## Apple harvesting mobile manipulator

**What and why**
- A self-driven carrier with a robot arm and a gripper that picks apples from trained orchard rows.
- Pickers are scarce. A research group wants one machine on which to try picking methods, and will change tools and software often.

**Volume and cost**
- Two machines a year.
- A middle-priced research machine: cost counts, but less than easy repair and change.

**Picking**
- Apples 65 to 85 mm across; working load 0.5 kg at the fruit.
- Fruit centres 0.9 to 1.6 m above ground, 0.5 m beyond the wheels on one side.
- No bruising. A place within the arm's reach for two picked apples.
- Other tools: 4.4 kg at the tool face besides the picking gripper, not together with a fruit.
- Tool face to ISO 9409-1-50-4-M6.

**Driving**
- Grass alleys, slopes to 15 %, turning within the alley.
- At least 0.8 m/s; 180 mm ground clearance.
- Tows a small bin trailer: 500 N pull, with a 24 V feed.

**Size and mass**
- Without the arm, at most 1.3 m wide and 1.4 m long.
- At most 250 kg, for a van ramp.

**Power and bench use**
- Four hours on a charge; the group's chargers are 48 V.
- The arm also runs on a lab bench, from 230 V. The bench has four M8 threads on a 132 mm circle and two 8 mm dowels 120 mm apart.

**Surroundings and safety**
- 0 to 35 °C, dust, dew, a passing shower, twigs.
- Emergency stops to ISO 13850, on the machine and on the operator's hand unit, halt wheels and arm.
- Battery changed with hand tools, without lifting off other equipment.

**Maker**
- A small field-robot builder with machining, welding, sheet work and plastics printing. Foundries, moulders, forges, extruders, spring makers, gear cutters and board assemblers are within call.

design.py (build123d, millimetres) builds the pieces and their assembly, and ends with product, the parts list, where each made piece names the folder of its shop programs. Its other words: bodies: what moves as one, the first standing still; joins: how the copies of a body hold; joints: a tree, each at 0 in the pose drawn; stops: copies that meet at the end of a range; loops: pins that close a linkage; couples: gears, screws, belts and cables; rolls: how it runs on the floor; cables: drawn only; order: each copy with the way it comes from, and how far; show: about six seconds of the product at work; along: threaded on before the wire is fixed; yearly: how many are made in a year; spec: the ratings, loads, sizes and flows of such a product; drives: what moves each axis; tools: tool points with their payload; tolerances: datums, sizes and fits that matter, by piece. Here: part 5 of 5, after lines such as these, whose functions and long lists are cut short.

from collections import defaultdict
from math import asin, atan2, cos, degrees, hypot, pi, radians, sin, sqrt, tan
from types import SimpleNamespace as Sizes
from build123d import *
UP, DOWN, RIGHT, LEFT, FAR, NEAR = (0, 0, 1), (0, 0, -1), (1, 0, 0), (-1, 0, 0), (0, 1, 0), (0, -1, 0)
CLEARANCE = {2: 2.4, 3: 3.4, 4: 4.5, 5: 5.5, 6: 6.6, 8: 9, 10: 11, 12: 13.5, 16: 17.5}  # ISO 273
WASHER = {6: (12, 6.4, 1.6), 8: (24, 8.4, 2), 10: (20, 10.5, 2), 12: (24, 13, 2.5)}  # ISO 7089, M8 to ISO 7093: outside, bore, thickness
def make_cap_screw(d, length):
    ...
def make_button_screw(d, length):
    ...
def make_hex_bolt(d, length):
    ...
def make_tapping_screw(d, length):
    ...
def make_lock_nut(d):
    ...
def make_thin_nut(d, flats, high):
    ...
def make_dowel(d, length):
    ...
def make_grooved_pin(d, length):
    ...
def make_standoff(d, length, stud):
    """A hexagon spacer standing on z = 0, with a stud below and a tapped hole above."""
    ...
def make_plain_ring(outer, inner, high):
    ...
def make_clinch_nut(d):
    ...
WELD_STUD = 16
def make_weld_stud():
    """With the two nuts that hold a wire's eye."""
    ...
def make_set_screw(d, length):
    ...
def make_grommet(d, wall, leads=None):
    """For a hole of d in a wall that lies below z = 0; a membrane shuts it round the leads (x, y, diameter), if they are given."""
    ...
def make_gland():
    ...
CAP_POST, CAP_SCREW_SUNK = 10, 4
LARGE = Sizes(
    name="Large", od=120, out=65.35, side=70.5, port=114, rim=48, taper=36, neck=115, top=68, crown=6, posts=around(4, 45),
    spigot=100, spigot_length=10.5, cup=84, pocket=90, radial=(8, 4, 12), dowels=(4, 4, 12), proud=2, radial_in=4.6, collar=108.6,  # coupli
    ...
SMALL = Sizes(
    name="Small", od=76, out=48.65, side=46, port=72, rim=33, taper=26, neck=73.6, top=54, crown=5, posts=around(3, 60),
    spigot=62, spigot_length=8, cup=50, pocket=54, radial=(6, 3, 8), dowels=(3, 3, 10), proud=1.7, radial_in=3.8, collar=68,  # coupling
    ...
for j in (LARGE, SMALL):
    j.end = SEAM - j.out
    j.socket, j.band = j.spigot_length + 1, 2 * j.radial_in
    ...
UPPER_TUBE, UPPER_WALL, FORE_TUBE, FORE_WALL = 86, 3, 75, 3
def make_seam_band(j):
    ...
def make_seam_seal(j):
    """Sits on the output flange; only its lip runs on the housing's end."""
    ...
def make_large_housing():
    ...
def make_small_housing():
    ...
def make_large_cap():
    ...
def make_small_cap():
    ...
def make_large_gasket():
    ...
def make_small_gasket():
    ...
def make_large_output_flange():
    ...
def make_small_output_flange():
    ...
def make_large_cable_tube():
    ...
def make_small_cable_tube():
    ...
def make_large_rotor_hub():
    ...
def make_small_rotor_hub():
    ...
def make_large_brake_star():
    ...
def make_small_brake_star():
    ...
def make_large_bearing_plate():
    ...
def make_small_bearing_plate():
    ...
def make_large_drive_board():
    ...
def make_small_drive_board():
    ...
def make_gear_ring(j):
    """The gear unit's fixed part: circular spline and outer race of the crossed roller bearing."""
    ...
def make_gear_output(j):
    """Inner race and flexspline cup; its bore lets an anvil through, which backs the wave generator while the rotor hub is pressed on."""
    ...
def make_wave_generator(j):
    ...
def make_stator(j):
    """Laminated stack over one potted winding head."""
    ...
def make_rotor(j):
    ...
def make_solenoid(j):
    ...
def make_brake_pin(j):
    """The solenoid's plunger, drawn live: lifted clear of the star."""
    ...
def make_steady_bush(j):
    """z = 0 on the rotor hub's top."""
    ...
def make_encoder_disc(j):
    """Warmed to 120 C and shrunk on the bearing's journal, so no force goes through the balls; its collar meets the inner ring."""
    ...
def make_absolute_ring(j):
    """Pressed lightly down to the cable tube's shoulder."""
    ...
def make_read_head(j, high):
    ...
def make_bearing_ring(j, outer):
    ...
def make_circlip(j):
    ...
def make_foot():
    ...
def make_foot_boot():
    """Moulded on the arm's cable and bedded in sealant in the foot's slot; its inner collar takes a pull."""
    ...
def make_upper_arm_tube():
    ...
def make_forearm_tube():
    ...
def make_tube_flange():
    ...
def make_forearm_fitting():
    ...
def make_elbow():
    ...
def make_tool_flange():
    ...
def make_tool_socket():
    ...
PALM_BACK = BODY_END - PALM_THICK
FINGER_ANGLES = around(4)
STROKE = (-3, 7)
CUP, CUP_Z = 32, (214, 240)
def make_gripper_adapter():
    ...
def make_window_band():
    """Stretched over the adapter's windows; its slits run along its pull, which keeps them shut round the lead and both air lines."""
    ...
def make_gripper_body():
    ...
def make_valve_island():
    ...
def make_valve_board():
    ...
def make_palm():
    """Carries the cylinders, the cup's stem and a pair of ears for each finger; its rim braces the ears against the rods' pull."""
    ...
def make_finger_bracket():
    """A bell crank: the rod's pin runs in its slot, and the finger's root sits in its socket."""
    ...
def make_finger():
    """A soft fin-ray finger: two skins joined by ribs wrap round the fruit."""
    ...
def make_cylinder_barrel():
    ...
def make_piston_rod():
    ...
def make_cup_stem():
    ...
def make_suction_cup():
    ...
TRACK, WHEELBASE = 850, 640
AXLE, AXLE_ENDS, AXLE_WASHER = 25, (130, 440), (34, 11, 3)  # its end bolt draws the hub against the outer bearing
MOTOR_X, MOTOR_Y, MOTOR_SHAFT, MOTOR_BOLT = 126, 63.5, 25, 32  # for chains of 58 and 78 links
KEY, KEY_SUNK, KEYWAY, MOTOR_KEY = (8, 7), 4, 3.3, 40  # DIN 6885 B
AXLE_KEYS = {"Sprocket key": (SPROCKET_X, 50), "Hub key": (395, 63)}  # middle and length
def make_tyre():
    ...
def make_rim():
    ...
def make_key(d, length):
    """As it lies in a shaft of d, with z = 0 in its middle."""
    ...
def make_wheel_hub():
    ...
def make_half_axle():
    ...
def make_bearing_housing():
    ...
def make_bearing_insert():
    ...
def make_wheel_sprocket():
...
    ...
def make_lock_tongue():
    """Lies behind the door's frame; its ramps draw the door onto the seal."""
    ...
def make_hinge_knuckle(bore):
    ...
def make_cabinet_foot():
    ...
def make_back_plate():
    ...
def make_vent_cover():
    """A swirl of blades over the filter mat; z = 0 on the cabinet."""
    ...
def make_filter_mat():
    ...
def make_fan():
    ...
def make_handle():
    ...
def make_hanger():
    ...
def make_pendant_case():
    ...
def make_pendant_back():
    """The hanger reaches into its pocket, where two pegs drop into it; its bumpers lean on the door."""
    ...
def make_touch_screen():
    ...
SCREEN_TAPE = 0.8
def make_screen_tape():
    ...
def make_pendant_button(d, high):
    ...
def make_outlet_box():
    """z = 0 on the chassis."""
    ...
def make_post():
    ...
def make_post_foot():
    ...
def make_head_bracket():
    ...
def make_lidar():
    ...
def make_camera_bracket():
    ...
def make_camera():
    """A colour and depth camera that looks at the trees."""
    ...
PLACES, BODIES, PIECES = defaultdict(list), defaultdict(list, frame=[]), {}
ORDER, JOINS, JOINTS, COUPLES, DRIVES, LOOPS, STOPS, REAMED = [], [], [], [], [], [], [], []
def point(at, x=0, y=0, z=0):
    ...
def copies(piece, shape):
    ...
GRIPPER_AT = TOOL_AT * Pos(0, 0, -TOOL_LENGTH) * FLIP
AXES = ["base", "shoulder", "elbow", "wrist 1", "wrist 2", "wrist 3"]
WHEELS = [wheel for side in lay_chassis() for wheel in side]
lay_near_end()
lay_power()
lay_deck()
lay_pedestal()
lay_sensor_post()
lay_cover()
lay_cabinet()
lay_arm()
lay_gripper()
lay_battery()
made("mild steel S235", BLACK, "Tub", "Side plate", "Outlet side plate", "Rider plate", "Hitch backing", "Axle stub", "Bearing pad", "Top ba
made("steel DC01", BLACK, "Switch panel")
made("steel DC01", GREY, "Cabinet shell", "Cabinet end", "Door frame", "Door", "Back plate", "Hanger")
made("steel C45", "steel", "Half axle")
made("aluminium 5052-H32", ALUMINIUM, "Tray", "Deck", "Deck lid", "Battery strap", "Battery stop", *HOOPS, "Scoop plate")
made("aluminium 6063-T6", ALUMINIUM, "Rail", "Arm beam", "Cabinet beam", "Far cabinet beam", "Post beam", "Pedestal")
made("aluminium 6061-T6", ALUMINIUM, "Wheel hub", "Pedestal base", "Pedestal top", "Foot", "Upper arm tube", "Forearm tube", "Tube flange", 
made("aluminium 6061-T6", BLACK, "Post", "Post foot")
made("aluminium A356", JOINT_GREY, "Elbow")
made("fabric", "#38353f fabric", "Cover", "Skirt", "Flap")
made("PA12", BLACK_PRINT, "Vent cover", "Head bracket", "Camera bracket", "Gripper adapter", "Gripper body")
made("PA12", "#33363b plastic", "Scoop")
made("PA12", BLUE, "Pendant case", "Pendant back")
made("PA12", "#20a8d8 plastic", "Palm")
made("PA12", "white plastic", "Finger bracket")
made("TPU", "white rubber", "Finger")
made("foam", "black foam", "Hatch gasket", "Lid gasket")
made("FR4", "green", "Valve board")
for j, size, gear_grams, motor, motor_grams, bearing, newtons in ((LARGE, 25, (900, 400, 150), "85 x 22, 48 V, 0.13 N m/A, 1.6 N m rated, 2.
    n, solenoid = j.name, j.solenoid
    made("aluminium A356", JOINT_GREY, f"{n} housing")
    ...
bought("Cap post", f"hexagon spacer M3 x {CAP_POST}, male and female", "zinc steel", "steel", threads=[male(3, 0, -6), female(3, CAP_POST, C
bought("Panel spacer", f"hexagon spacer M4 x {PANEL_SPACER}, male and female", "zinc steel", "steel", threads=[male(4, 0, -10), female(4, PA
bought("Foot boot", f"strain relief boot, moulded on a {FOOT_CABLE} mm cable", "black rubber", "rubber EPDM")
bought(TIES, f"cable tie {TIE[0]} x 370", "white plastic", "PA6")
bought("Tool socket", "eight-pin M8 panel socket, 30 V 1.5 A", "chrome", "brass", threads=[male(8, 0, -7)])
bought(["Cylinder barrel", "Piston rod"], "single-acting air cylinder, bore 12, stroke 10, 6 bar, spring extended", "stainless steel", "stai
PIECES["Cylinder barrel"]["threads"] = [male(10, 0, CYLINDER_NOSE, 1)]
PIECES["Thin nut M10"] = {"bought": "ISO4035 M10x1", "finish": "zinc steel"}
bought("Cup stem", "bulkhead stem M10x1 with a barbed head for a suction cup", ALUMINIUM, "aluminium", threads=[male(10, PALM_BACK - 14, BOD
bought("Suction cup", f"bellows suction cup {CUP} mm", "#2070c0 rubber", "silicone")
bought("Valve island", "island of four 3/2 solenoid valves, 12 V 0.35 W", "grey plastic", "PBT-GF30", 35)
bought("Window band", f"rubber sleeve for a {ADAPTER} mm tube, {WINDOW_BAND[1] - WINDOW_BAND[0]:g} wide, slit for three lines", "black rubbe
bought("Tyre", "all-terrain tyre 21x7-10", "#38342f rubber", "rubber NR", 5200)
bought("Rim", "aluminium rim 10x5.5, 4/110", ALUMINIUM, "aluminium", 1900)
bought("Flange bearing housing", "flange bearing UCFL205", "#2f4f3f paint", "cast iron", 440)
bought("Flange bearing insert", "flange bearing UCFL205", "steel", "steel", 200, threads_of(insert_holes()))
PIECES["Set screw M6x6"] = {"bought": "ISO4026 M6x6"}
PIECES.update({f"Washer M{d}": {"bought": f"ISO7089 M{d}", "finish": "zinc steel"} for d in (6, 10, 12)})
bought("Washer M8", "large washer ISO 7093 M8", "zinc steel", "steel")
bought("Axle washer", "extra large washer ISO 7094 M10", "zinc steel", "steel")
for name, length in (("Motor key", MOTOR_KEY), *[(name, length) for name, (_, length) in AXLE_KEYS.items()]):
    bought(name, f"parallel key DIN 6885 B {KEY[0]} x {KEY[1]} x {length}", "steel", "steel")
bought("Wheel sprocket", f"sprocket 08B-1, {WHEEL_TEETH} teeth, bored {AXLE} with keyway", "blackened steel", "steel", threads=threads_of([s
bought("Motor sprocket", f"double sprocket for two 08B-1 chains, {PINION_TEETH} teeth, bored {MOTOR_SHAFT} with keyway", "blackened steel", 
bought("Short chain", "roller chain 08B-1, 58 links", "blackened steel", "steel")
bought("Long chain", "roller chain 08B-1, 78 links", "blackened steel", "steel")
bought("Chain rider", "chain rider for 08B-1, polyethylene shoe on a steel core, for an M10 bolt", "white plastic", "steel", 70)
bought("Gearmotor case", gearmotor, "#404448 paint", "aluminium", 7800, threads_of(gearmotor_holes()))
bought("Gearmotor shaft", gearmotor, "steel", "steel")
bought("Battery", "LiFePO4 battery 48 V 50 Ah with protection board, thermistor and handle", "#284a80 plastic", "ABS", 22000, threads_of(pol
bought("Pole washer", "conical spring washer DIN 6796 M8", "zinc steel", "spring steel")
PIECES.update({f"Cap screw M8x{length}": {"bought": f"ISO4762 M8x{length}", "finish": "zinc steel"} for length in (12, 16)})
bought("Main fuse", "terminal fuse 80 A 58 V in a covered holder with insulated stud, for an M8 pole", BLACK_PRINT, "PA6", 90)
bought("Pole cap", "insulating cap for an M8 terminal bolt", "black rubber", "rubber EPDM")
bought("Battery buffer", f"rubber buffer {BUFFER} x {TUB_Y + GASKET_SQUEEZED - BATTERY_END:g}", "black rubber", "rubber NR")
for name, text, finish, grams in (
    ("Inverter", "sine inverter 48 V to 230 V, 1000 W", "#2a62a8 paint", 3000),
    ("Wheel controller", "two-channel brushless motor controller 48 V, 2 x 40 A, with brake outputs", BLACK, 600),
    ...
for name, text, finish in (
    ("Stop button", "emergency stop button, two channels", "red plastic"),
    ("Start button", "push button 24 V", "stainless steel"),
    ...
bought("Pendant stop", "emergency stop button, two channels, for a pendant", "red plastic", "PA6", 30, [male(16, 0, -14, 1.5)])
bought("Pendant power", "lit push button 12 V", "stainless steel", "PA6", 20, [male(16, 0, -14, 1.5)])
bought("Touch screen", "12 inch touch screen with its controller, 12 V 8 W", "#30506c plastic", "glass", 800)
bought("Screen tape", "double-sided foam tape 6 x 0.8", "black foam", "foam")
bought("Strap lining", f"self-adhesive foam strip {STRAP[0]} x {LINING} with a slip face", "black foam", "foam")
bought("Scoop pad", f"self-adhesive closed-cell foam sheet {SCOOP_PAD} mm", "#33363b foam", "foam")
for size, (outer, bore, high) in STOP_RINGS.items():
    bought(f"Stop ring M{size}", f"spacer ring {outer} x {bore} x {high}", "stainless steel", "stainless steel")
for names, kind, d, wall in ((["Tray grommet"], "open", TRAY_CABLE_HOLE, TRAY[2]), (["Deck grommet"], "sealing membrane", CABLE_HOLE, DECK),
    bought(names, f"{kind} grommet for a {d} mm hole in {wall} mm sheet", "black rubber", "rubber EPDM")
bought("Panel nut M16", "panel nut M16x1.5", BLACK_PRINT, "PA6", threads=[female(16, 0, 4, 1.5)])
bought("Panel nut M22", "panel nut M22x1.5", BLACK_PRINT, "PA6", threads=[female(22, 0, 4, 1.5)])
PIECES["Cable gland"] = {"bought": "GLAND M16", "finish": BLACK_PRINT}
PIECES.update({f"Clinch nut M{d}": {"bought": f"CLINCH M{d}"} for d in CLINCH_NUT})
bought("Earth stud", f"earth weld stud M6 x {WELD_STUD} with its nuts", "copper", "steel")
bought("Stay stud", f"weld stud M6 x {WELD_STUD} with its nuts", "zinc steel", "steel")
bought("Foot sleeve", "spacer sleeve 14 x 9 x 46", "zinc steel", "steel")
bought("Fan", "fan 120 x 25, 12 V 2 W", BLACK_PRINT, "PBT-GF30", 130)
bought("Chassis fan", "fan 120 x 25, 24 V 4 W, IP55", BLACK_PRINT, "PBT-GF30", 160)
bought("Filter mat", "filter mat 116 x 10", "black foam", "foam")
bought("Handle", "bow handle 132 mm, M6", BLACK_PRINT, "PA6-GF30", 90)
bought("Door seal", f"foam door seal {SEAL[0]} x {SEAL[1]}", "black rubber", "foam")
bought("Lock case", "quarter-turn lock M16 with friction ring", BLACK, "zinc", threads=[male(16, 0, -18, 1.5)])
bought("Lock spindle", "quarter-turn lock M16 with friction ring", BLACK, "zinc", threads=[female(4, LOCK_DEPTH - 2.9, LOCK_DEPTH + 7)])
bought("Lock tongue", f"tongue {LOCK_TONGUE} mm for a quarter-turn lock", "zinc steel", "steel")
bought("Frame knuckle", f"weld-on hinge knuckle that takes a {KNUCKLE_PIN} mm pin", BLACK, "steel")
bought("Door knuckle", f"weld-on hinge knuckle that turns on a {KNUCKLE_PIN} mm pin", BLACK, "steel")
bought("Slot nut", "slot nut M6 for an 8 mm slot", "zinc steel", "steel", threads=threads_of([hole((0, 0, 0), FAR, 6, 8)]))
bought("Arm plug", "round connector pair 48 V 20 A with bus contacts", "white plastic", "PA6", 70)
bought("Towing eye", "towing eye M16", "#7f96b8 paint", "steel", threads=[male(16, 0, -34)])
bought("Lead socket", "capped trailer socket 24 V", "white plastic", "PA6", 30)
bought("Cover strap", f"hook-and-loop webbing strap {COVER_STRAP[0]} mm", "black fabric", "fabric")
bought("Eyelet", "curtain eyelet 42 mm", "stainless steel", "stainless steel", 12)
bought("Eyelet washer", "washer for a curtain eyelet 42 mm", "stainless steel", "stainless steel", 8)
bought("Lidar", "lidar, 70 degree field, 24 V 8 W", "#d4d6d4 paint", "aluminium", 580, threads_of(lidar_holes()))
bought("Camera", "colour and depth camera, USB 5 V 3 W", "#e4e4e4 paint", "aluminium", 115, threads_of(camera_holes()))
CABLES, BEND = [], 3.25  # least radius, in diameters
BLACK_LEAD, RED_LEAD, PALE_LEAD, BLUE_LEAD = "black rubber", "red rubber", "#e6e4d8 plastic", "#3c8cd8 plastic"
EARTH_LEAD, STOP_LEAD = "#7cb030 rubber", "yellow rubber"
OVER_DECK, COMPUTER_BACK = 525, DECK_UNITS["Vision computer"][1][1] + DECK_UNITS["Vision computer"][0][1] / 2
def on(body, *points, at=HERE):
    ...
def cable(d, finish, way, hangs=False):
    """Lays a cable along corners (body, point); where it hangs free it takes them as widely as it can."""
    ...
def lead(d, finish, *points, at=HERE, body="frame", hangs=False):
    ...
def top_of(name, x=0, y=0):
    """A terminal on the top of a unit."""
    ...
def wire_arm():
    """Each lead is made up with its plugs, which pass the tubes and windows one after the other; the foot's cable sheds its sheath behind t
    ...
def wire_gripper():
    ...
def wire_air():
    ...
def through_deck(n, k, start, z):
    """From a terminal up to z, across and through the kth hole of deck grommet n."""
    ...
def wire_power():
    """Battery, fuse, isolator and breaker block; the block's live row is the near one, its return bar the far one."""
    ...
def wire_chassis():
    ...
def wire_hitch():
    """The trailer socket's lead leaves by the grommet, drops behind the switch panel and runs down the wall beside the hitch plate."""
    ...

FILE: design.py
def wire_cabinet():
    def rising(n, to):
        """Up through gland n and across to a unit."""
        return [(*GLANDS[n], 590), (*GLANDS[n], to[2]), (-285, *to[1:]), to]

    plug = PEDESTAL_NEAR - PLUG / 2 - 1
    x, y, z = PENDANT_GLAND
    loop = [(x, y - 10, 565), (-525, 30, 480), (-535, 0, 350), (-505, -25, 490), (-415, -20, 635), (-360, -15, 528), (*GLANDS[0], 528), *rising(0, top_of("Safety controller", -70, -20))]
    cable(8, BLACK_LEAD, on("door", (x + 8, SCREEN_Y, SCREEN_Z - 50), (x + 8, SCREEN_Y, z + 60), (x, y, z + 40), (x, y, z - 40)) + on("frame", *loop), hangs=True)
    (x, y, z), door, supply = EARTH_AT["cabinet"], EARTH_AT["door"], top_of("Arm supply", -72, -15)
    lead(3, EARTH_LEAD, supply, (-275, *supply[1:]), (-275, y, 790), (x + 1.6, y, 700), (x + 1.6, y, z + WELD_STUD))
    cable(3, EARTH_LEAD, on("frame", (x - 1.6, y, z + WELD_STUD), (x - 1.6, y, 690), (x - 1.6, y + 10, 800)) + on("door", (-400, door[1], 800), (-400, *door[1:]), (door[0] + WELD_STUD, *door[1:])))
    (x, y, z), door = STAY_AT["cabinet"], STAY_AT["door"]
    cable(2, "stainless steel", on("frame", (x, y, z + WELD_STUD), (x, y, 680), (x, 410, 680)) + on("door", (-392, 410, 780), (-400, *door[1:]), (door[0] + WELD_STUD, *door[1:])))
    lead(8, BLACK_LEAD, (PLUG_X, plug, PLUG_Z[0]), (PLUG_X, plug, 560), (PLUG_X, 0, 560), (150, 0, 560), (-140, -5, 560), (-140, -5, 522), (-140, 130, 522), (-140, 130, 565), (*GLANDS[1], 565), *rising(1, top_of("Safety controller", -45, 0)))
    lead(7, BLACK_LEAD, (-300, OUTLET_BOX_Y + 50, 495), (-300, 170, 495), (*GLANDS[2], 560), *rising(2, top_of("Arm supply", -65, -30)))
    lead(5, BLUE_LEAD, (-162, COMPUTER_BACK, OVER_DECK), (-178, -160, OVER_DECK), (-178, 210, OVER_DECK), (-178, 210, 560), (*GLANDS[3], 560), *rising(3, top_of("Arm computer", 40, -50)))
    for k, (lane, n) in enumerate(((-192, 4), (-185, 5))):  # the relay's contacts to the arm, and the pendant's stop button to the relay
        y, way = GLANDS[n][1], through_deck(0, k, top_of("Safety relay", -12 * k, 12), 478 - 6 * k)
        lead(5, STOP_LEAD, *way, (lane, -60, OVER_DECK), (lane, y, OVER_DECK), (lane, y, 560), (*GLANDS[n], 560), *rising(n, top_of("Safety controller", y - 270, 20)))
    for d, finish, a, b in (
        (5, BLACK_LEAD, top_of("Arm supply", -72, -42), top_of("Logic supply", -30)),
        (6, RED_LEAD, top_of("Arm supply", 60, -35), top_of("Safety controller", 60, 20)),
        (5, RED_LEAD, top_of("Safety controller", 40, -25), top_of("Braking resistor", 40)),
        (3, RED_LEAD, top_of("Logic supply", -40, 25), top_of("Arm computer", -40, -60)),
        (3, BLUE_LEAD, top_of("Arm computer", 45, -20), top_of("Safety controller", -70, 25)),
    ):
        lead(d, finish, a, (-265, *a[1:]), (-265, *b[1:]), b)
    for y, way in ((CABINET_Y[0] + CABINET_SHEET + FAN_THICK / 2, -1), (CABINET_Y[1] - CABINET_SHEET - FAN_THICK / 2, 1)):
        for finish, x, aside in ((RED_LEAD, VENT_AT[0], 0), (BLACK_LEAD, VENT_AT[0] - 3, 3)):
            start, z = top_of("Logic supply", 20 + (20 - aside) * way, -25), 683
            lead(2, finish, start, (x, start[1], z), (x, y, z), (x, y, VENT_AT[1] - FAN / 2))
    for finish, y, z in [(finish, y, z + aside) for y, z in PENDANT_BUTTONS.values() for finish, aside in ((RED_LEAD, 3), (BLACK_LEAD, -3))]:
        lead(2, finish, (PENDANT_X[0] + 26, y, z), (PENDANT_X[0] + 34, y, z), (PENDANT_X[0] + 34, SCREEN_Y - 70, (z + SCREEN_Z) / 2), (PENDANT_X[0] + 24 + SCREEN_TAPE, SCREEN_Y - 70, (z + SCREEN_Z) / 2), body="door")


wire_arm()
wire_gripper()
wire_air()
wire_power()
wire_chassis()
wire_cabinet()
wire_hitch()

if __name__ == "__main__":
    assembly = Compound(children=[
        *copies("Tub", make_tub()),  # Tub
        *copies("Clinch nut M6", make_clinch_nut(6)),  # Clinch nut M6
        *copies("Hitch backing", make_hitch_backing()),  # Hitch backing
        *copies("Side plate", make_side_plate()),  # Side plate
        *copies("Outlet side plate", make_outlet_side_plate()),  # Outlet side plate
        *copies("Earth stud", make_weld_stud()),  # Earth stud
        *copies("Bearing pad", make_bearing_pad()),  # Bearing pad
        *copies("Axle stub", make_axle_stub()),  # Axle stub
        *copies("Tray bar", make_tray_bar()),  # Tray bar
        *copies("Rider plate", make_rider_plate()),  # Rider plate
        *copies("Top bar", make_top_bar()),  # Top bar
        *copies("Motor bracket", make_motor_bracket()),  # Motor bracket
        *copies("Gearmotor case", make_gearmotor_case()),  # Gearmotor case
        *copies("Gearmotor shaft", make_gearmotor_shaft()),  # Gearmotor shaft
        *copies("Button screw M6x16, thread lock", make_button_screw(6, 16)),  # Button screw M6x16, thread lock
        *copies("Motor key", make_key(MOTOR_SHAFT, MOTOR_KEY)),  # Motor key
        *copies("Motor sprocket", make_motor_sprocket()),  # Motor sprocket
        *copies("Set screw M6x6", make_set_screw(6, 6)),  # Set screw M6x6

        *copies("Button screw M6x10, thread lock", make_button_screw(6, 10)),  # Button screw M6x10, thread lock
        *copies("Flange bearing housing", make_bearing_housing()),  # Flange bearing housing
        *copies("Flange bearing insert", make_bearing_insert()),  # Flange bearing insert
        *copies("Washer M12", make_plain_ring(*WASHER[12])),  # Washer M12
        *copies("Hex bolt M12x30, thread lock", make_hex_bolt(12, 30)),  # Hex bolt M12x30, thread lock
        *copies("Half axle", make_half_axle()),  # Half axle
        *copies("Sprocket key", make_key(AXLE, AXLE_KEYS["Sprocket key"][1])),  # Sprocket key
        *copies("Wheel sprocket", make_wheel_sprocket()),  # Wheel sprocket
        *copies("Hub key", make_key(AXLE, AXLE_KEYS["Hub key"][1])),  # Hub key
        *copies("Wheel hub", make_wheel_hub()),  # Wheel hub
        *copies("Axle washer", make_plain_ring(*AXLE_WASHER)),  # Axle washer
        *copies("Hex bolt M10x20, thread lock", make_hex_bolt(10, 20)),  # Hex bolt M10x20, thread lock
        *copies("Rim", make_rim()),  # Rim
        *copies("Tyre", make_tyre()),  # Tyre
        *copies("Short chain", make_chain(WHEELBASE / 2 - MOTOR_Y)),  # Short chain
        *copies("Chain rider", make_chain_rider()),  # Chain rider
        *copies("Hex bolt M10x55, thread lock", make_hex_bolt(10, 55)),  # Hex bolt M10x55, thread lock
        *copies("Washer M10", make_plain_ring(*WASHER[10])),  # Washer M10
        *copies("Lock nut M10", make_lock_nut(10)),  # Lock nut M10
        *copies("Long chain", make_chain(WHEELBASE / 2 + MOTOR_Y)),  # Long chain
        *copies("Isolator grommet", make_grommet(CABLE_HOLE, TUB_WALL, WALL_GROMMETS["Isolator grommet"][1])),  # Isolator grommet
        *copies("Wall grommet", make_grommet(CABLE_HOLE, TUB_WALL, WALL_GROMMETS["Wall grommet"][1])),  # Wall grommet
        *copies("Hitch plate", make_hitch_plate()),  # Hitch plate
        *copies("Hitch tube", make_hitch_tube()),  # Hitch tube
        *copies("Drop plate", make_drop_plate()),  # Drop plate
        *copies("Towing eye", make_towing_eye()),  # Towing eye
        *copies("Lock nut M16", make_lock_nut(16)),  # Lock nut M16
        *copies("Lead socket", make_lead_socket()),  # Lead socket
        *copies("Cap screw M4x10, thread lock", make_cap_screw(4, 10)),  # Cap screw M4x10, thread lock
        *copies("Hex bolt M10x40, thread lock", make_hex_bolt(10, 40)),  # Hex bolt M10x40, thread lock
        *copies("Panel spacer", make_standoff(4, PANEL_SPACER, 10)),  # Panel spacer
        *copies("Lock nut M4", make_lock_nut(4)),  # Lock nut M4
        *copies("Switch panel", make_switch_panel()),  # Switch panel
        *copies("Stop button", make_control("Stop button")),  # Stop button
        *copies("Panel nut M16", make_thin_nut(16, 22, 4)),  # Panel nut M16
        *copies("Start button", make_control("Start button")),  # Start button
        *copies("Lamp button", make_control("Lamp button")),  # Lamp button
        *copies("Charging socket", make_control("Charging socket")),  # Charging socket
        *copies("Panel nut M22", make_thin_nut(22, 28, 4)),  # Panel nut M22
        *copies("Isolator", make_control("Isolator")),  # Isolator
        *copies("Reset button", make_control("Reset button")),  # Reset button
        *copies("Data socket", make_control("Data socket")),  # Data socket
        *copies("Battery gauge", make_control("Battery gauge")),  # Battery gauge
        *copies("Button screw M4x8, thread lock", make_button_screw(4, 8)),  # Button screw M4x8, thread lock
        *copies("Tray", make_tray()),  # Tray
        *copies("Cap screw M6x14, thread lock", make_cap_screw(6, 14)),  # Cap screw M6x14, thread lock
        *copies("Filter mat", make_filter_mat()),  # Filter mat
        *copies("Vent cover", make_vent_cover()),  # Vent cover
        *copies("Chassis fan", make_fan()),  # Chassis fan
        *copies("Tapping screw 3.5x38", make_tapping_screw(3.5, 38)),  # Tapping screw 3.5x38
        *copies("Cable gland", make_gland()),  # Cable gland
        *copies("Tray grommet", make_grommet(TRAY_CABLE_HOLE, TRAY[2])),  # Tray grommet
        *copies("Battery stop", make_battery_stop()),  # Battery stop
        *copies("Cap screw M4x8, thread lock", make_cap_screw(4, 8)),  # Cap screw M4x8, thread lock
        *copies("Battery strap", make_battery_strap()),  # Battery strap
        *copies("Strap lining", make_strap_lining()),  # Strap lining
        *copies("Inverter", make_unit(TRAY_UNITS["Inverter"][0], fins=11)),  # Inverter
        *copies("Wheel controller", make_unit(TRAY_UNITS["Wheel controller"][0], fins=7)),  # Wheel controller
        *copies("Contactor", make_unit(TRAY_UNITS["Contactor"][0])),  # Contactor
        *copies("Breaker block", make_unit(TRAY_UNITS["Breaker block"][0])),  # Breaker block
        *copies("Converter", make_unit(TRAY_UNITS["Converter"][0], fins=4)),  # Converter
        *copies("Fuse block", make_unit(TRAY_UNITS["Fuse block"][0])),  # Fuse block
        *copies("Safety relay", make_unit(TRAY_UNITS["Safety relay"][0])),  # Safety relay
        *copies("Outlet box", make_outlet_box()),  # Outlet box
        *copies("Cap screw M4x12, thread lock", make_cap_screw(4, 12)),  # Cap screw M4x12, thread lock
        *copies("Deck", make_deck()),  # Deck
        *copies("Deck grommet", make_grommet(CABLE_HOLE, DECK, DECK_LEADS)),  # Deck grommet
        *copies("Blind grommet", make_grommet(DRIVER_HOLE, DECK, [])),  # Blind grommet
        *copies("Compressor", make_compressor()),  # Compressor
        *copies("Air receiver", make_receiver()),  # Air receiver
        *copies("Near hoop", make_near_hoop()),  # Near hoop
        *copies("Far hoop", make_far_hoop()),  # Far hoop
        *copies("Rail", make_rail()),  # Rail
        *copies("Slot nut", make_slot_nut()),  # Slot nut
        *copies("Washer M8", make_plain_ring(*WASHER[8])),  # Washer M8
        *copies("Cap screw M8x55, thread lock", make_cap_screw(8, 55)),  # Cap screw M8x55, thread lock
        *copies("Arm beam", make_arm_beam()),  # Arm beam
        *copies("Cabinet beam", make_cabinet_beam()),  # Cabinet beam
        *copies("Far cabinet beam", make_far_cabinet_beam()),  # Far cabinet beam
        *copies("Post beam", make_post_beam()),  # Post beam
        *copies("Cap screw M8x100, thread lock", make_cap_screw(8, 100)),  # Cap screw M8x100, thread lock
        *copies("Lock nut M8", make_lock_nut(8)),  # Lock nut M8
        *copies("Deck lid", make_deck_lid()),  # Deck lid
        *copies("Lid gasket", make_lid_gasket()),  # Lid gasket
        *copies("Stop ring M4", make_plain_ring(*STOP_RINGS[4])),  # Stop ring M4
        *copies("Vision computer", make_unit(DECK_UNITS["Vision computer"][0], fins=13)),  # Vision computer
        *copies("Vacuum ejector", make_unit(DECK_UNITS["Vacuum ejector"][0])),  # Vacuum ejector
        *copies("Air regulator", make_unit(DECK_UNITS["Air regulator"][0])),  # Air regulator
        *copies("Front hoop", make_front_hoop()),  # Front hoop
        *copies("Middle hoop", make_middle_hoop()),  # Middle hoop
        *copies("Pedestal base", make_pedestal_base()),  # Pedestal base
        *copies("Pedestal", make_pedestal()),  # Pedestal
        *copies("Cap screw M8x30, thread lock", make_cap_screw(8, 30)),  # Cap screw M8x30, thread lock
        *copies("Cap screw M8x120, thread lock", make_cap_screw(8, 120)),  # Cap screw M8x120, thread lock
        *copies("Cap screw M8x75, thread lock", make_cap_screw(8, 75)),  # Cap screw M8x75, thread lock
        *copies("Scoop plate", make_scoop_plate()),  # Scoop plate
        *copies("Cap screw M6x16, thread lock", make_cap_screw(6, 16)),  # Cap screw M6x16, thread lock
        *copies("Scoop", make_scoop()),  # Scoop
        *copies("Scoop pad", make_scoop_pad()),  # Scoop pad
        *copies("Tapping screw 3.5x19", make_tapping_screw(3.5, 19)),  # Tapping screw 3.5x19
        *copies("Arm plug", make_arm_plug()),  # Arm plug
        *copies("Tapping screw 2.9x13", make_tapping_screw(2.9, 13)),  # Tapping screw 2.9x13
        *copies("Pedestal top", make_pedestal_top()),  # Pedestal top
        *copies("Dowel 8x16", make_dowel(8, 16)),  # Dowel 8x16
        *copies("Post foot", make_post_foot()),  # Post foot
        *copies("Post", make_post()),  # Post
        *copies("Cap screw M8x60, thread lock", make_cap_screw(8, 60)),  # Cap screw M8x60, thread lock
        *copies("Head bracket", make_head_bracket()),  # Head bracket
        *copies("Tapping screw 3.5x13", make_tapping_screw(3.5, 13)),  # Tapping screw 3.5x13
        *copies("Lidar", make_lidar()),  # Lidar
        *copies("Camera bracket", make_camera_bracket()),  # Camera bracket
        *copies("Camera", make_camera()),  # Camera
        *copies("Cover", make_cover()),  # Cover
        *copies("Skirt", make_skirt()),  # Skirt
        *copies("Flap", make_flap()),  # Flap
        *copies("Eyelet", make_eyelet()),  # Eyelet
        *copies("Eyelet washer", make_plain_ring(EYELET, EYELET_BARREL, 1)),  # Eyelet washer
        *copies("Cover strap", make_cover_strap()),  # Cover strap
        *copies("Cabinet shell", make_cabinet_shell()),  # Cabinet shell
        *copies("Stay stud", make_weld_stud()),  # Stay stud
        *copies("Washer M6", make_plain_ring(*WASHER[6])),  # Washer M6
        *copies("Cap screw M6x10, thread lock", make_cap_screw(6, 10)),  # Cap screw M6x10, thread lock
        *copies("Back plate", make_back_plate()),  # Back plate
        *copies("Clinch nut M4", make_clinch_nut(4)),  # Clinch nut M4
        *copies("Cabinet end", make_cabinet_end()),  # Cabinet end
        *copies("Door frame", make_door_frame()),  # Door frame
        *copies("Frame knuckle", make_hinge_knuckle(KNUCKLE_PIN)),  # Frame knuckle
        *copies("Fan", make_fan()),  # Fan
        *copies("Handle", make_handle()),  # Handle
        *copies("Cap screw M6x25, thread lock", make_cap_screw(6, 25)),  # Cap screw M6x25, thread lock
        *copies("Lock nut M6", make_lock_nut(6)),  # Lock nut M6
        *copies("Arm supply", make_unit(CABINET_UNITS["Arm supply"][0])),  # Arm supply
        *copies("Logic supply", make_unit(CABINET_UNITS["Logic supply"][0])),  # Logic supply
        *copies("Arm computer", make_unit(CABINET_UNITS["Arm computer"][0])),  # Arm computer
        *copies("Safety controller", make_unit(CABINET_UNITS["Safety controller"][0])),  # Safety controller
        *copies("Braking resistor", make_unit(CABINET_UNITS["Braking resistor"][0], fins=3)),  # Braking resistor
        *copies("Door seal", make_door_seal()),  # Door seal
        *copies("Cabinet foot", make_cabinet_foot()),  # Cabinet foot
        *copies("Foot sleeve", make_plain_ring(14, CLEARANCE[8], CABINET_FOOT[1] - 2 * CABINET_FOOT[2])),  # Foot sleeve
        *copies("Cap screw M8x110, thread lock", make_cap_screw(8, 110)),  # Cap screw M8x110, thread lock
        *copies("Door", make_door()),  # Door
        *copies("Hanger", make_hanger()),  # Hanger
        *copies("Door knuckle", make_hinge_knuckle(KNUCKLE_PIN + 0.1)),  # Door knuckle
        *copies("Lock case", make_lock_case()),  # Lock case
        *copies("Lock spindle", make_lock_spindle()),  # Lock spindle
        *copies("Lock tongue", make_lock_tongue()),  # Lock tongue
        *copies("Grooved pin 4x28", make_grooved_pin(4, 28)),  # Grooved pin 4x28
        *copies("Pendant case", make_pendant_case()),  # Pendant case
        *copies("Screen tape", make_screen_tape()),  # Screen tape
        *copies("Touch screen", make_touch_screen()),  # Touch screen
        *copies("Pendant stop", make_pendant_button(38, 22)),  # Pendant stop
        *copies("Pendant power", make_pendant_button(24, 4)),  # Pendant power
        *copies("Pendant back", make_pendant_back()),  # Pendant back
        *copies("Tapping screw 3.5x16", make_tapping_screw(3.5, 16)),  # Tapping screw 3.5x16
        *copies("Foot", make_foot()),  # Foot
        *copies("Foot boot", make_foot_boot()),  # Foot boot
        *copies("Large housing", make_large_housing()),  # Large housing
        *copies("Large stator", make_stator(LARGE)),  # Large stator
        *copies("Large gear ring", make_gear_ring(LARGE)),  # Large gear ring
        *copies("Large gear output", make_gear_output(LARGE)),  # Large gear output
        *copies("Large wave generator", make_wave_generator(LARGE)),  # Large wave generator
        *copies("Large rotor hub", make_large_rotor_hub()),  # Large rotor hub
        *copies("Large steady bush", make_steady_bush(LARGE)),  # Large steady bush
        *copies("Large rotor", make_rotor(LARGE)),  # Large rotor
        *copies("Dowel 4x10", make_dowel(4, 10)),  # Dowel 4x10
        *copies("Cap screw M4x40, thread lock", make_cap_screw(4, 40)),  # Cap screw M4x40, thread lock
        *copies("Large output flange", make_large_output_flange()),  # Large output flange
        *copies("Large cable tube", make_large_cable_tube()),  # Large cable tube
        *copies("Large seam seal", make_seam_seal(LARGE)),  # Large seam seal
        *copies("Cap screw M5x16, thread lock", make_cap_screw(5, 16)),  # Cap screw M5x16, thread lock
        *copies("Large brake star", make_large_brake_star()),  # Large brake star
        *copies("Large wave spring", make_plain_ring(LARGE.star[2] + 8, LARGE.star[2] + 0.2, LARGE.spring)),  # Large wave spring
        *copies("Large circlip", make_circlip(LARGE)),  # Large circlip
        *copies("Large bearing plate", make_large_bearing_plate()),  # Large bearing plate
        *copies("Large bearing outer ring", make_bearing_ring(LARGE, outer=True)),  # Large bearing outer ring
        *copies("Large bearing inner ring", make_bearing_ring(LARGE, outer=False)),  # Large bearing inner ring
        *copies("Large solenoid", make_solenoid(LARGE)),  # Large solenoid
        *copies("Large brake pin", make_brake_pin(LARGE)),  # Large brake pin
        *copies("Large post", make_standoff(3, LARGE.post, 10)),  # Large post
        *copies("Large encoder disc", make_encoder_disc(LARGE)),  # Large encoder disc
        *copies("Large absolute ring", make_absolute_ring(LARGE)),  # Large absolute ring
        *copies("Large motor read head", make_read_head(LARGE, LARGE.reader[2])),  # Large motor read head
        *copies("Large absolute read head", make_read_head(LARGE, LARGE.reader[3])),  # Large absolute read head
        *copies("Cap screw M3x20, thread lock", make_cap_screw(3, 20)),  # Cap screw M3x20, thread lock
        *copies("Large drive board", make_large_drive_board()),  # Large drive board
        *copies("Cap post", make_standoff(3, CAP_POST, 6)),  # Cap post
        *copies("Dowel 4x12", make_dowel(4, 12)),  # Dowel 4x12
        *copies("Button screw M4x12, thread lock", make_button_screw(4, 12)),  # Button screw M4x12, thread lock
        *copies("Large seam band", make_seam_band(LARGE)),  # Large seam band
        *copies("Large gasket", make_large_gasket()),  # Large gasket
        *copies("Large cap", make_large_cap()),  # Large cap
        *copies("Cap screw M3x12, thread lock", make_cap_screw(3, 12)),  # Cap screw M3x12, thread lock
        *copies("Upper arm tube", make_upper_arm_tube()),  # Upper arm tube
        *copies("Tube flange", make_tube_flange()),  # Tube flange
        *copies("Grooved pin 4x8", make_grooved_pin(4, 8)),  # Grooved pin 4x8
        *copies("Forearm tube", make_forearm_tube()),  # Forearm tube
        *copies("Elbow", make_elbow()),  # Elbow
        *copies("Forearm fitting", make_forearm_fitting()),  # Forearm fitting
        *copies("Small housing", make_small_housing()),  # Small housing
        *copies("Small stator", make_stator(SMALL)),  # Small stator
        *copies("Small gear ring", make_gear_ring(SMALL)),  # Small gear ring
        *copies("Small gear output", make_gear_output(SMALL)),  # Small gear output
        *copies("Small wave generator", make_wave_generator(SMALL)),  # Small wave generator
        *copies("Small rotor hub", make_small_rotor_hub()),  # Small rotor hub
        *copies("Small steady bush", make_steady_bush(SMALL)),  # Small steady bush
        *copies("Small rotor", make_rotor(SMALL)),  # Small rotor
        *copies("Dowel 3x10", make_dowel(3, 10)),  # Dowel 3x10
        *copies("Cap screw M3x30, thread lock", make_cap_screw(3, 30)),  # Cap screw M3x30, thread lock
        *copies("Small output flange", make_small_output_flange()),  # Small output flange
        *copies("Small cable tube", make_small_cable_tube()),  # Small cable tube
        *copies("Small seam seal", make_seam_seal(SMALL)),  # Small seam seal
        *copies("Small brake star", make_small_brake_star()),  # Small brake star
        *copies("Small wave spring", make_plain_ring(SMALL.star[2] + 8, SMALL.star[2] + 0.2, SMALL.spring)),  # Small wave spring
        *copies("Small circlip", make_circlip(SMALL)),  # Small circlip
        *copies("Small bearing plate", make_small_bearing_plate()),  # Small bearing plate
        *copies("Small bearing outer ring", make_bearing_ring(SMALL, outer=True)),  # Small bearing outer ring
        *copies("Small bearing inner ring", make_bearing_ring(SMALL, outer=False)),  # Small bearing inner ring
        *copies("Small solenoid", make_solenoid(SMALL)),  # Small solenoid
        *copies("Small brake pin", make_brake_pin(SMALL)),  # Small brake pin
        *copies("Small post", make_standoff(3, SMALL.post, 10)),  # Small post
        *copies("Small encoder disc", make_encoder_disc(SMALL)),  # Small encoder disc
        *copies("Small absolute ring", make_absolute_ring(SMALL)),  # Small absolute ring
        *copies("Small motor read head", make_read_head(SMALL, SMALL.reader[2])),  # Small motor read head
        *copies("Small absolute read head", make_read_head(SMALL, SMALL.reader[3])),  # Small absolute read head
        *copies("Cap screw M2x16, thread lock", make_cap_screw(2, 16)),  # Cap screw M2x16, thread lock
        *copies("Small drive board", make_small_drive_board()),  # Small drive board
        *copies("Button screw M3x8, thread lock", make_button_screw(3, 8)),  # Button screw M3x8, thread lock
        *copies("Small seam band", make_seam_band(SMALL)),  # Small seam band
        *copies("Tool flange", make_tool_flange()),  # Tool flange
        *copies("Tool socket", make_tool_socket()),  # Tool socket
        *copies("Dowel 6x12", make_dowel(6, 12)),  # Dowel 6x12
        *copies("Small gasket", make_small_gasket()),  # Small gasket
        *copies("Small cap", make_small_cap()),  # Small cap
        *copies("Upper arm tie", make_hose_tie(UPPER_TUBE)),  # Upper arm tie
        *copies("Forearm tie", make_hose_tie(FORE_TUBE)),  # Forearm tie
        *copies("Gripper adapter", make_gripper_adapter()),  # Gripper adapter
        *copies("Cap screw M6x18, thread lock", make_cap_screw(6, 18)),  # Cap screw M6x18, thread lock
        *copies("Window band", make_window_band()),  # Window band
        *copies("Palm", make_palm()),  # Palm
        *copies("Cup stem", make_cup_stem()),  # Cup stem
        *copies("Thin nut M10", make_thin_nut(10, 16, 5)),  # Thin nut M10
        *copies("Suction cup", make_suction_cup()),  # Suction cup
        *copies("Cylinder barrel", make_cylinder_barrel()),  # Cylinder barrel
        *copies("Piston rod", make_piston_rod()),  # Piston rod
        *copies("Finger bracket", make_finger_bracket()),  # Finger bracket
        *copies("Finger", make_finger()),  # Finger
        *copies("Lock nut M3", make_lock_nut(3)),  # Lock nut M3
        *copies("Cap screw M4x30, thread lock", make_cap_screw(4, 30)),  # Cap screw M4x30, thread lock
        *copies("Grooved pin 3x16", make_grooved_pin(3, 16)),  # Grooved pin 3x16
        *copies("Gripper body", make_gripper_body()),  # Gripper body
        *copies("Valve island", make_valve_island()),  # Valve island
        *copies("Tapping screw 2.9x16", make_tapping_screw(2.9, 16)),  # Tapping screw 2.9x16
        *copies("Valve board", make_valve_board()),  # Valve board
        *copies("Tapping screw 2.9x9.5", make_tapping_screw(2.9, 9.5)),  # Tapping screw 2.9x9.5
        *copies("Battery", make_battery()),  # Battery
        *copies("Main fuse", make_main_fuse()),  # Main fuse
        *copies("Pole washer", make_plain_ring(*POLE_WASHER)),  # Pole washer
        *copies("Cap screw M8x16", make_cap_screw(8, 16)),  # Cap screw M8x16
        *copies("Pole cap", make_pole_cap()),  # Pole cap
        *copies("Cap screw M8x12", make_cap_screw(8, 12)),  # Cap screw M8x12
        *copies("Hatch", make_hatch()),  # Hatch
        *copies("Hatch gasket", make_hatch_gasket()),  # Hatch gasket
        *copies("Stop ring M6", make_plain_ring(*STOP_RINGS[6])),  # Stop ring M6
        *copies("Battery buffer", make_battery_buffer()),  # Battery buffer
    ])


HOME, REACH, PULL = (0, 0, 0, 0, 0, 0), (-4, 11, -15, -3, -4, 0), (4, -8, 7, -1, 4, 90)
OVER, DROP = (0, -36, 22, -101, -10, 30), (-4, -20, 34, -72, -10, 34)
SHUT, OPEN, LOOSE = *STROKE, 2

def show_step(seconds, arm, fingers, drive=120):
    cylinders = {f"cylinder {n}": fingers for n in range(1, len(FINGER_ANGLES) + 1)}
    return {"move": {**dict(zip(AXES, arm)), **cylinders, "right drive": drive, "left drive": drive}, "seconds": seconds}


product = {
    "name": "Apple harvesting mobile manipulator",
    "yearly": 2,
    "pieces": PIECES,
    "bodies": dict(BODIES),
    "joins": JOINS,
    "joints": JOINTS,
    "stops": STOPS,
    "loops": LOOPS,
    "couples": COUPLES,
    "drives": DRIVES,
    "rolls": {"along": list(FAR), "wheels": WHEELS, "driven_by": WHEELS[0][0]},
    "tools": [  # either load, not both at once
        {"on": "Tool flange-1", "at": point(GRIPPER_AT), "payload_kg": 4.4},
        {"on": "Suction cup-1", "at": point(GRIPPER_AT, z=CUP_Z[-1] + 40), "payload_kg": 0.5},  # the working point: the middle of the heaviest fruit that the fingers span
    ],
    # Rails
    #   48 V, 80 A: battery, fuse beside its pole, isolator, breaker block; from there through the contactor to the wheel controller (7 mm leads, red and black)
    #     and through the block's breakers to inverter (30 A), charging socket (25 A), converter (15 A) and gauge (2 A), each with its return to the block's bar
    #   24 V, 20 A: converter, fuse block; through its fuses to compressor (10 A), vision computer (5 A), safety relay (2 A), the hitch's trailer socket (2 A) and the chassis's two fans (1 A)
    #     lidar, ejector and regulator hang on the computer's outputs, each limited to 1 A
    #   230 V, 4 A: inverter, gland, outlet box with its breaker; to the cabinet's two supplies. Chassis, cabinet and door each have an earth stud; green leads
    #   48 V, 12.5 A: arm supply, safety controller's contactor, braking resistor; by the arm plug and foot cable to the joints' bus.
    #     The controller holds what all six draw to this, and that of the wrists to 6 A
    #   12 V, 8 A: logic supply; to arm computer, two fans and the pendant
    #   12 V, 1 A and 3.3 V, 0.6 A: made on each drive board; the valve board makes its 3.3 V from the tool's 12 V
    #   12 V, 0.6 A: from the last joint's board, through its 0.75 A fuse and socket J8, to the tool socket; a red and a black core of 0.14 mm2
    # Loads and inputs
    #   two wheel motors, 18 A rated and 26 A peak, with brakes and encoders: wheel controller, 2 x 40 A; one 9 mm cable each
    #   three large joint motors, 12.5 A rated and 17 A peak, 41 V at full speed: bridge of the joint's drive board, MR30 socket J3; three red cores of 1.3 mm2
    #   three small joint motors, 3 A peak: the same on their boards, XH socket J3; three red cores of 0.34 mm2
    #   six brake solenoids, 0.13 A: low-side switch on the same board, socket J4; blue lead
    #   six motor and six absolute encoders: the same board, socket J5; black leads
    #   joints' bus, 48 V: from board to board by J1 and J2, through each hollow axis, to the last joint; a red and a black core,
    #     1.5 mm2 with XT30 plugs (15 A) up to the elbow, 0.5 mm2 with Pico-Lock plugs (6.5 A) beyond. Its RS-485 pair runs beside them, by J6 and J7, and on to the tool socket
    #   trailer socket: fuse block and its return bar; a 3 mm lead of 2 x 0.25 mm2
    #   four finger valves: valve board, fed from the tool socket; red leads
    #   vacuum valve and switch, pressure sensor, lidar, camera: vision computer; black leads. The receiver's switch runs the compressor, by a 5 mm lead of 2 x 1 mm2
    #   both stop buttons lie in series on both channels of the safety relay: the panel's by its own lead, the pendant's by the pendant cable,
    #     the safety controller's terminals and the second yellow cable. Either one drops the wheels' contactor, which lets their brakes fall in,
    #     and, by the first yellow cable, the arm's 48 V. Start and reset buttons: safety relay
    #   pendant's power button and screen: arm computer; 8 mm pendant cable
    # Cores that run together in one sheath are one cable
    "cables": CABLES,
    "order": ORDER,
    "show": [
        show_step(1.2, HOME, OPEN),  # up to the tree
        show_step(0.8, REACH, OPEN),
        show_step(0.4, REACH, SHUT),
        show_step(1, PULL, SHUT),  # twist the apple off
        show_step(1.1, OVER, SHUT),
        show_step(0.5, DROP, SHUT),  # down into the scoop
        show_step(0.3, DROP, LOOSE),
        show_step(0.5, OVER, LOOSE),
        show_step(1, HOME, OPEN),
    ],
    "tolerances": {"together": [list(pair) for pair in dict.fromkeys(map(tuple, REAMED))]},  # their pin holes are made in one go
    "spec": {
        "grams": 220000,
        "volts": 48,
        "watts": 500,
        "run_hours": 4,
        # The cup's suction of 0.7 bar below the air's, through its stem; all other air runs in hoses between bought units
        "flows": [{"of": "air", "bar": 0.7, "in": point(GRIPPER_AT, z=CUP_Z[0]), "out": point(GRIPPER_AT, z=PALM_BACK - 8), "bore": 4}],
        "loads": [{"in": "Cylinder barrel-1", "bar": 6}],  # and likewise in the other three
    },
}
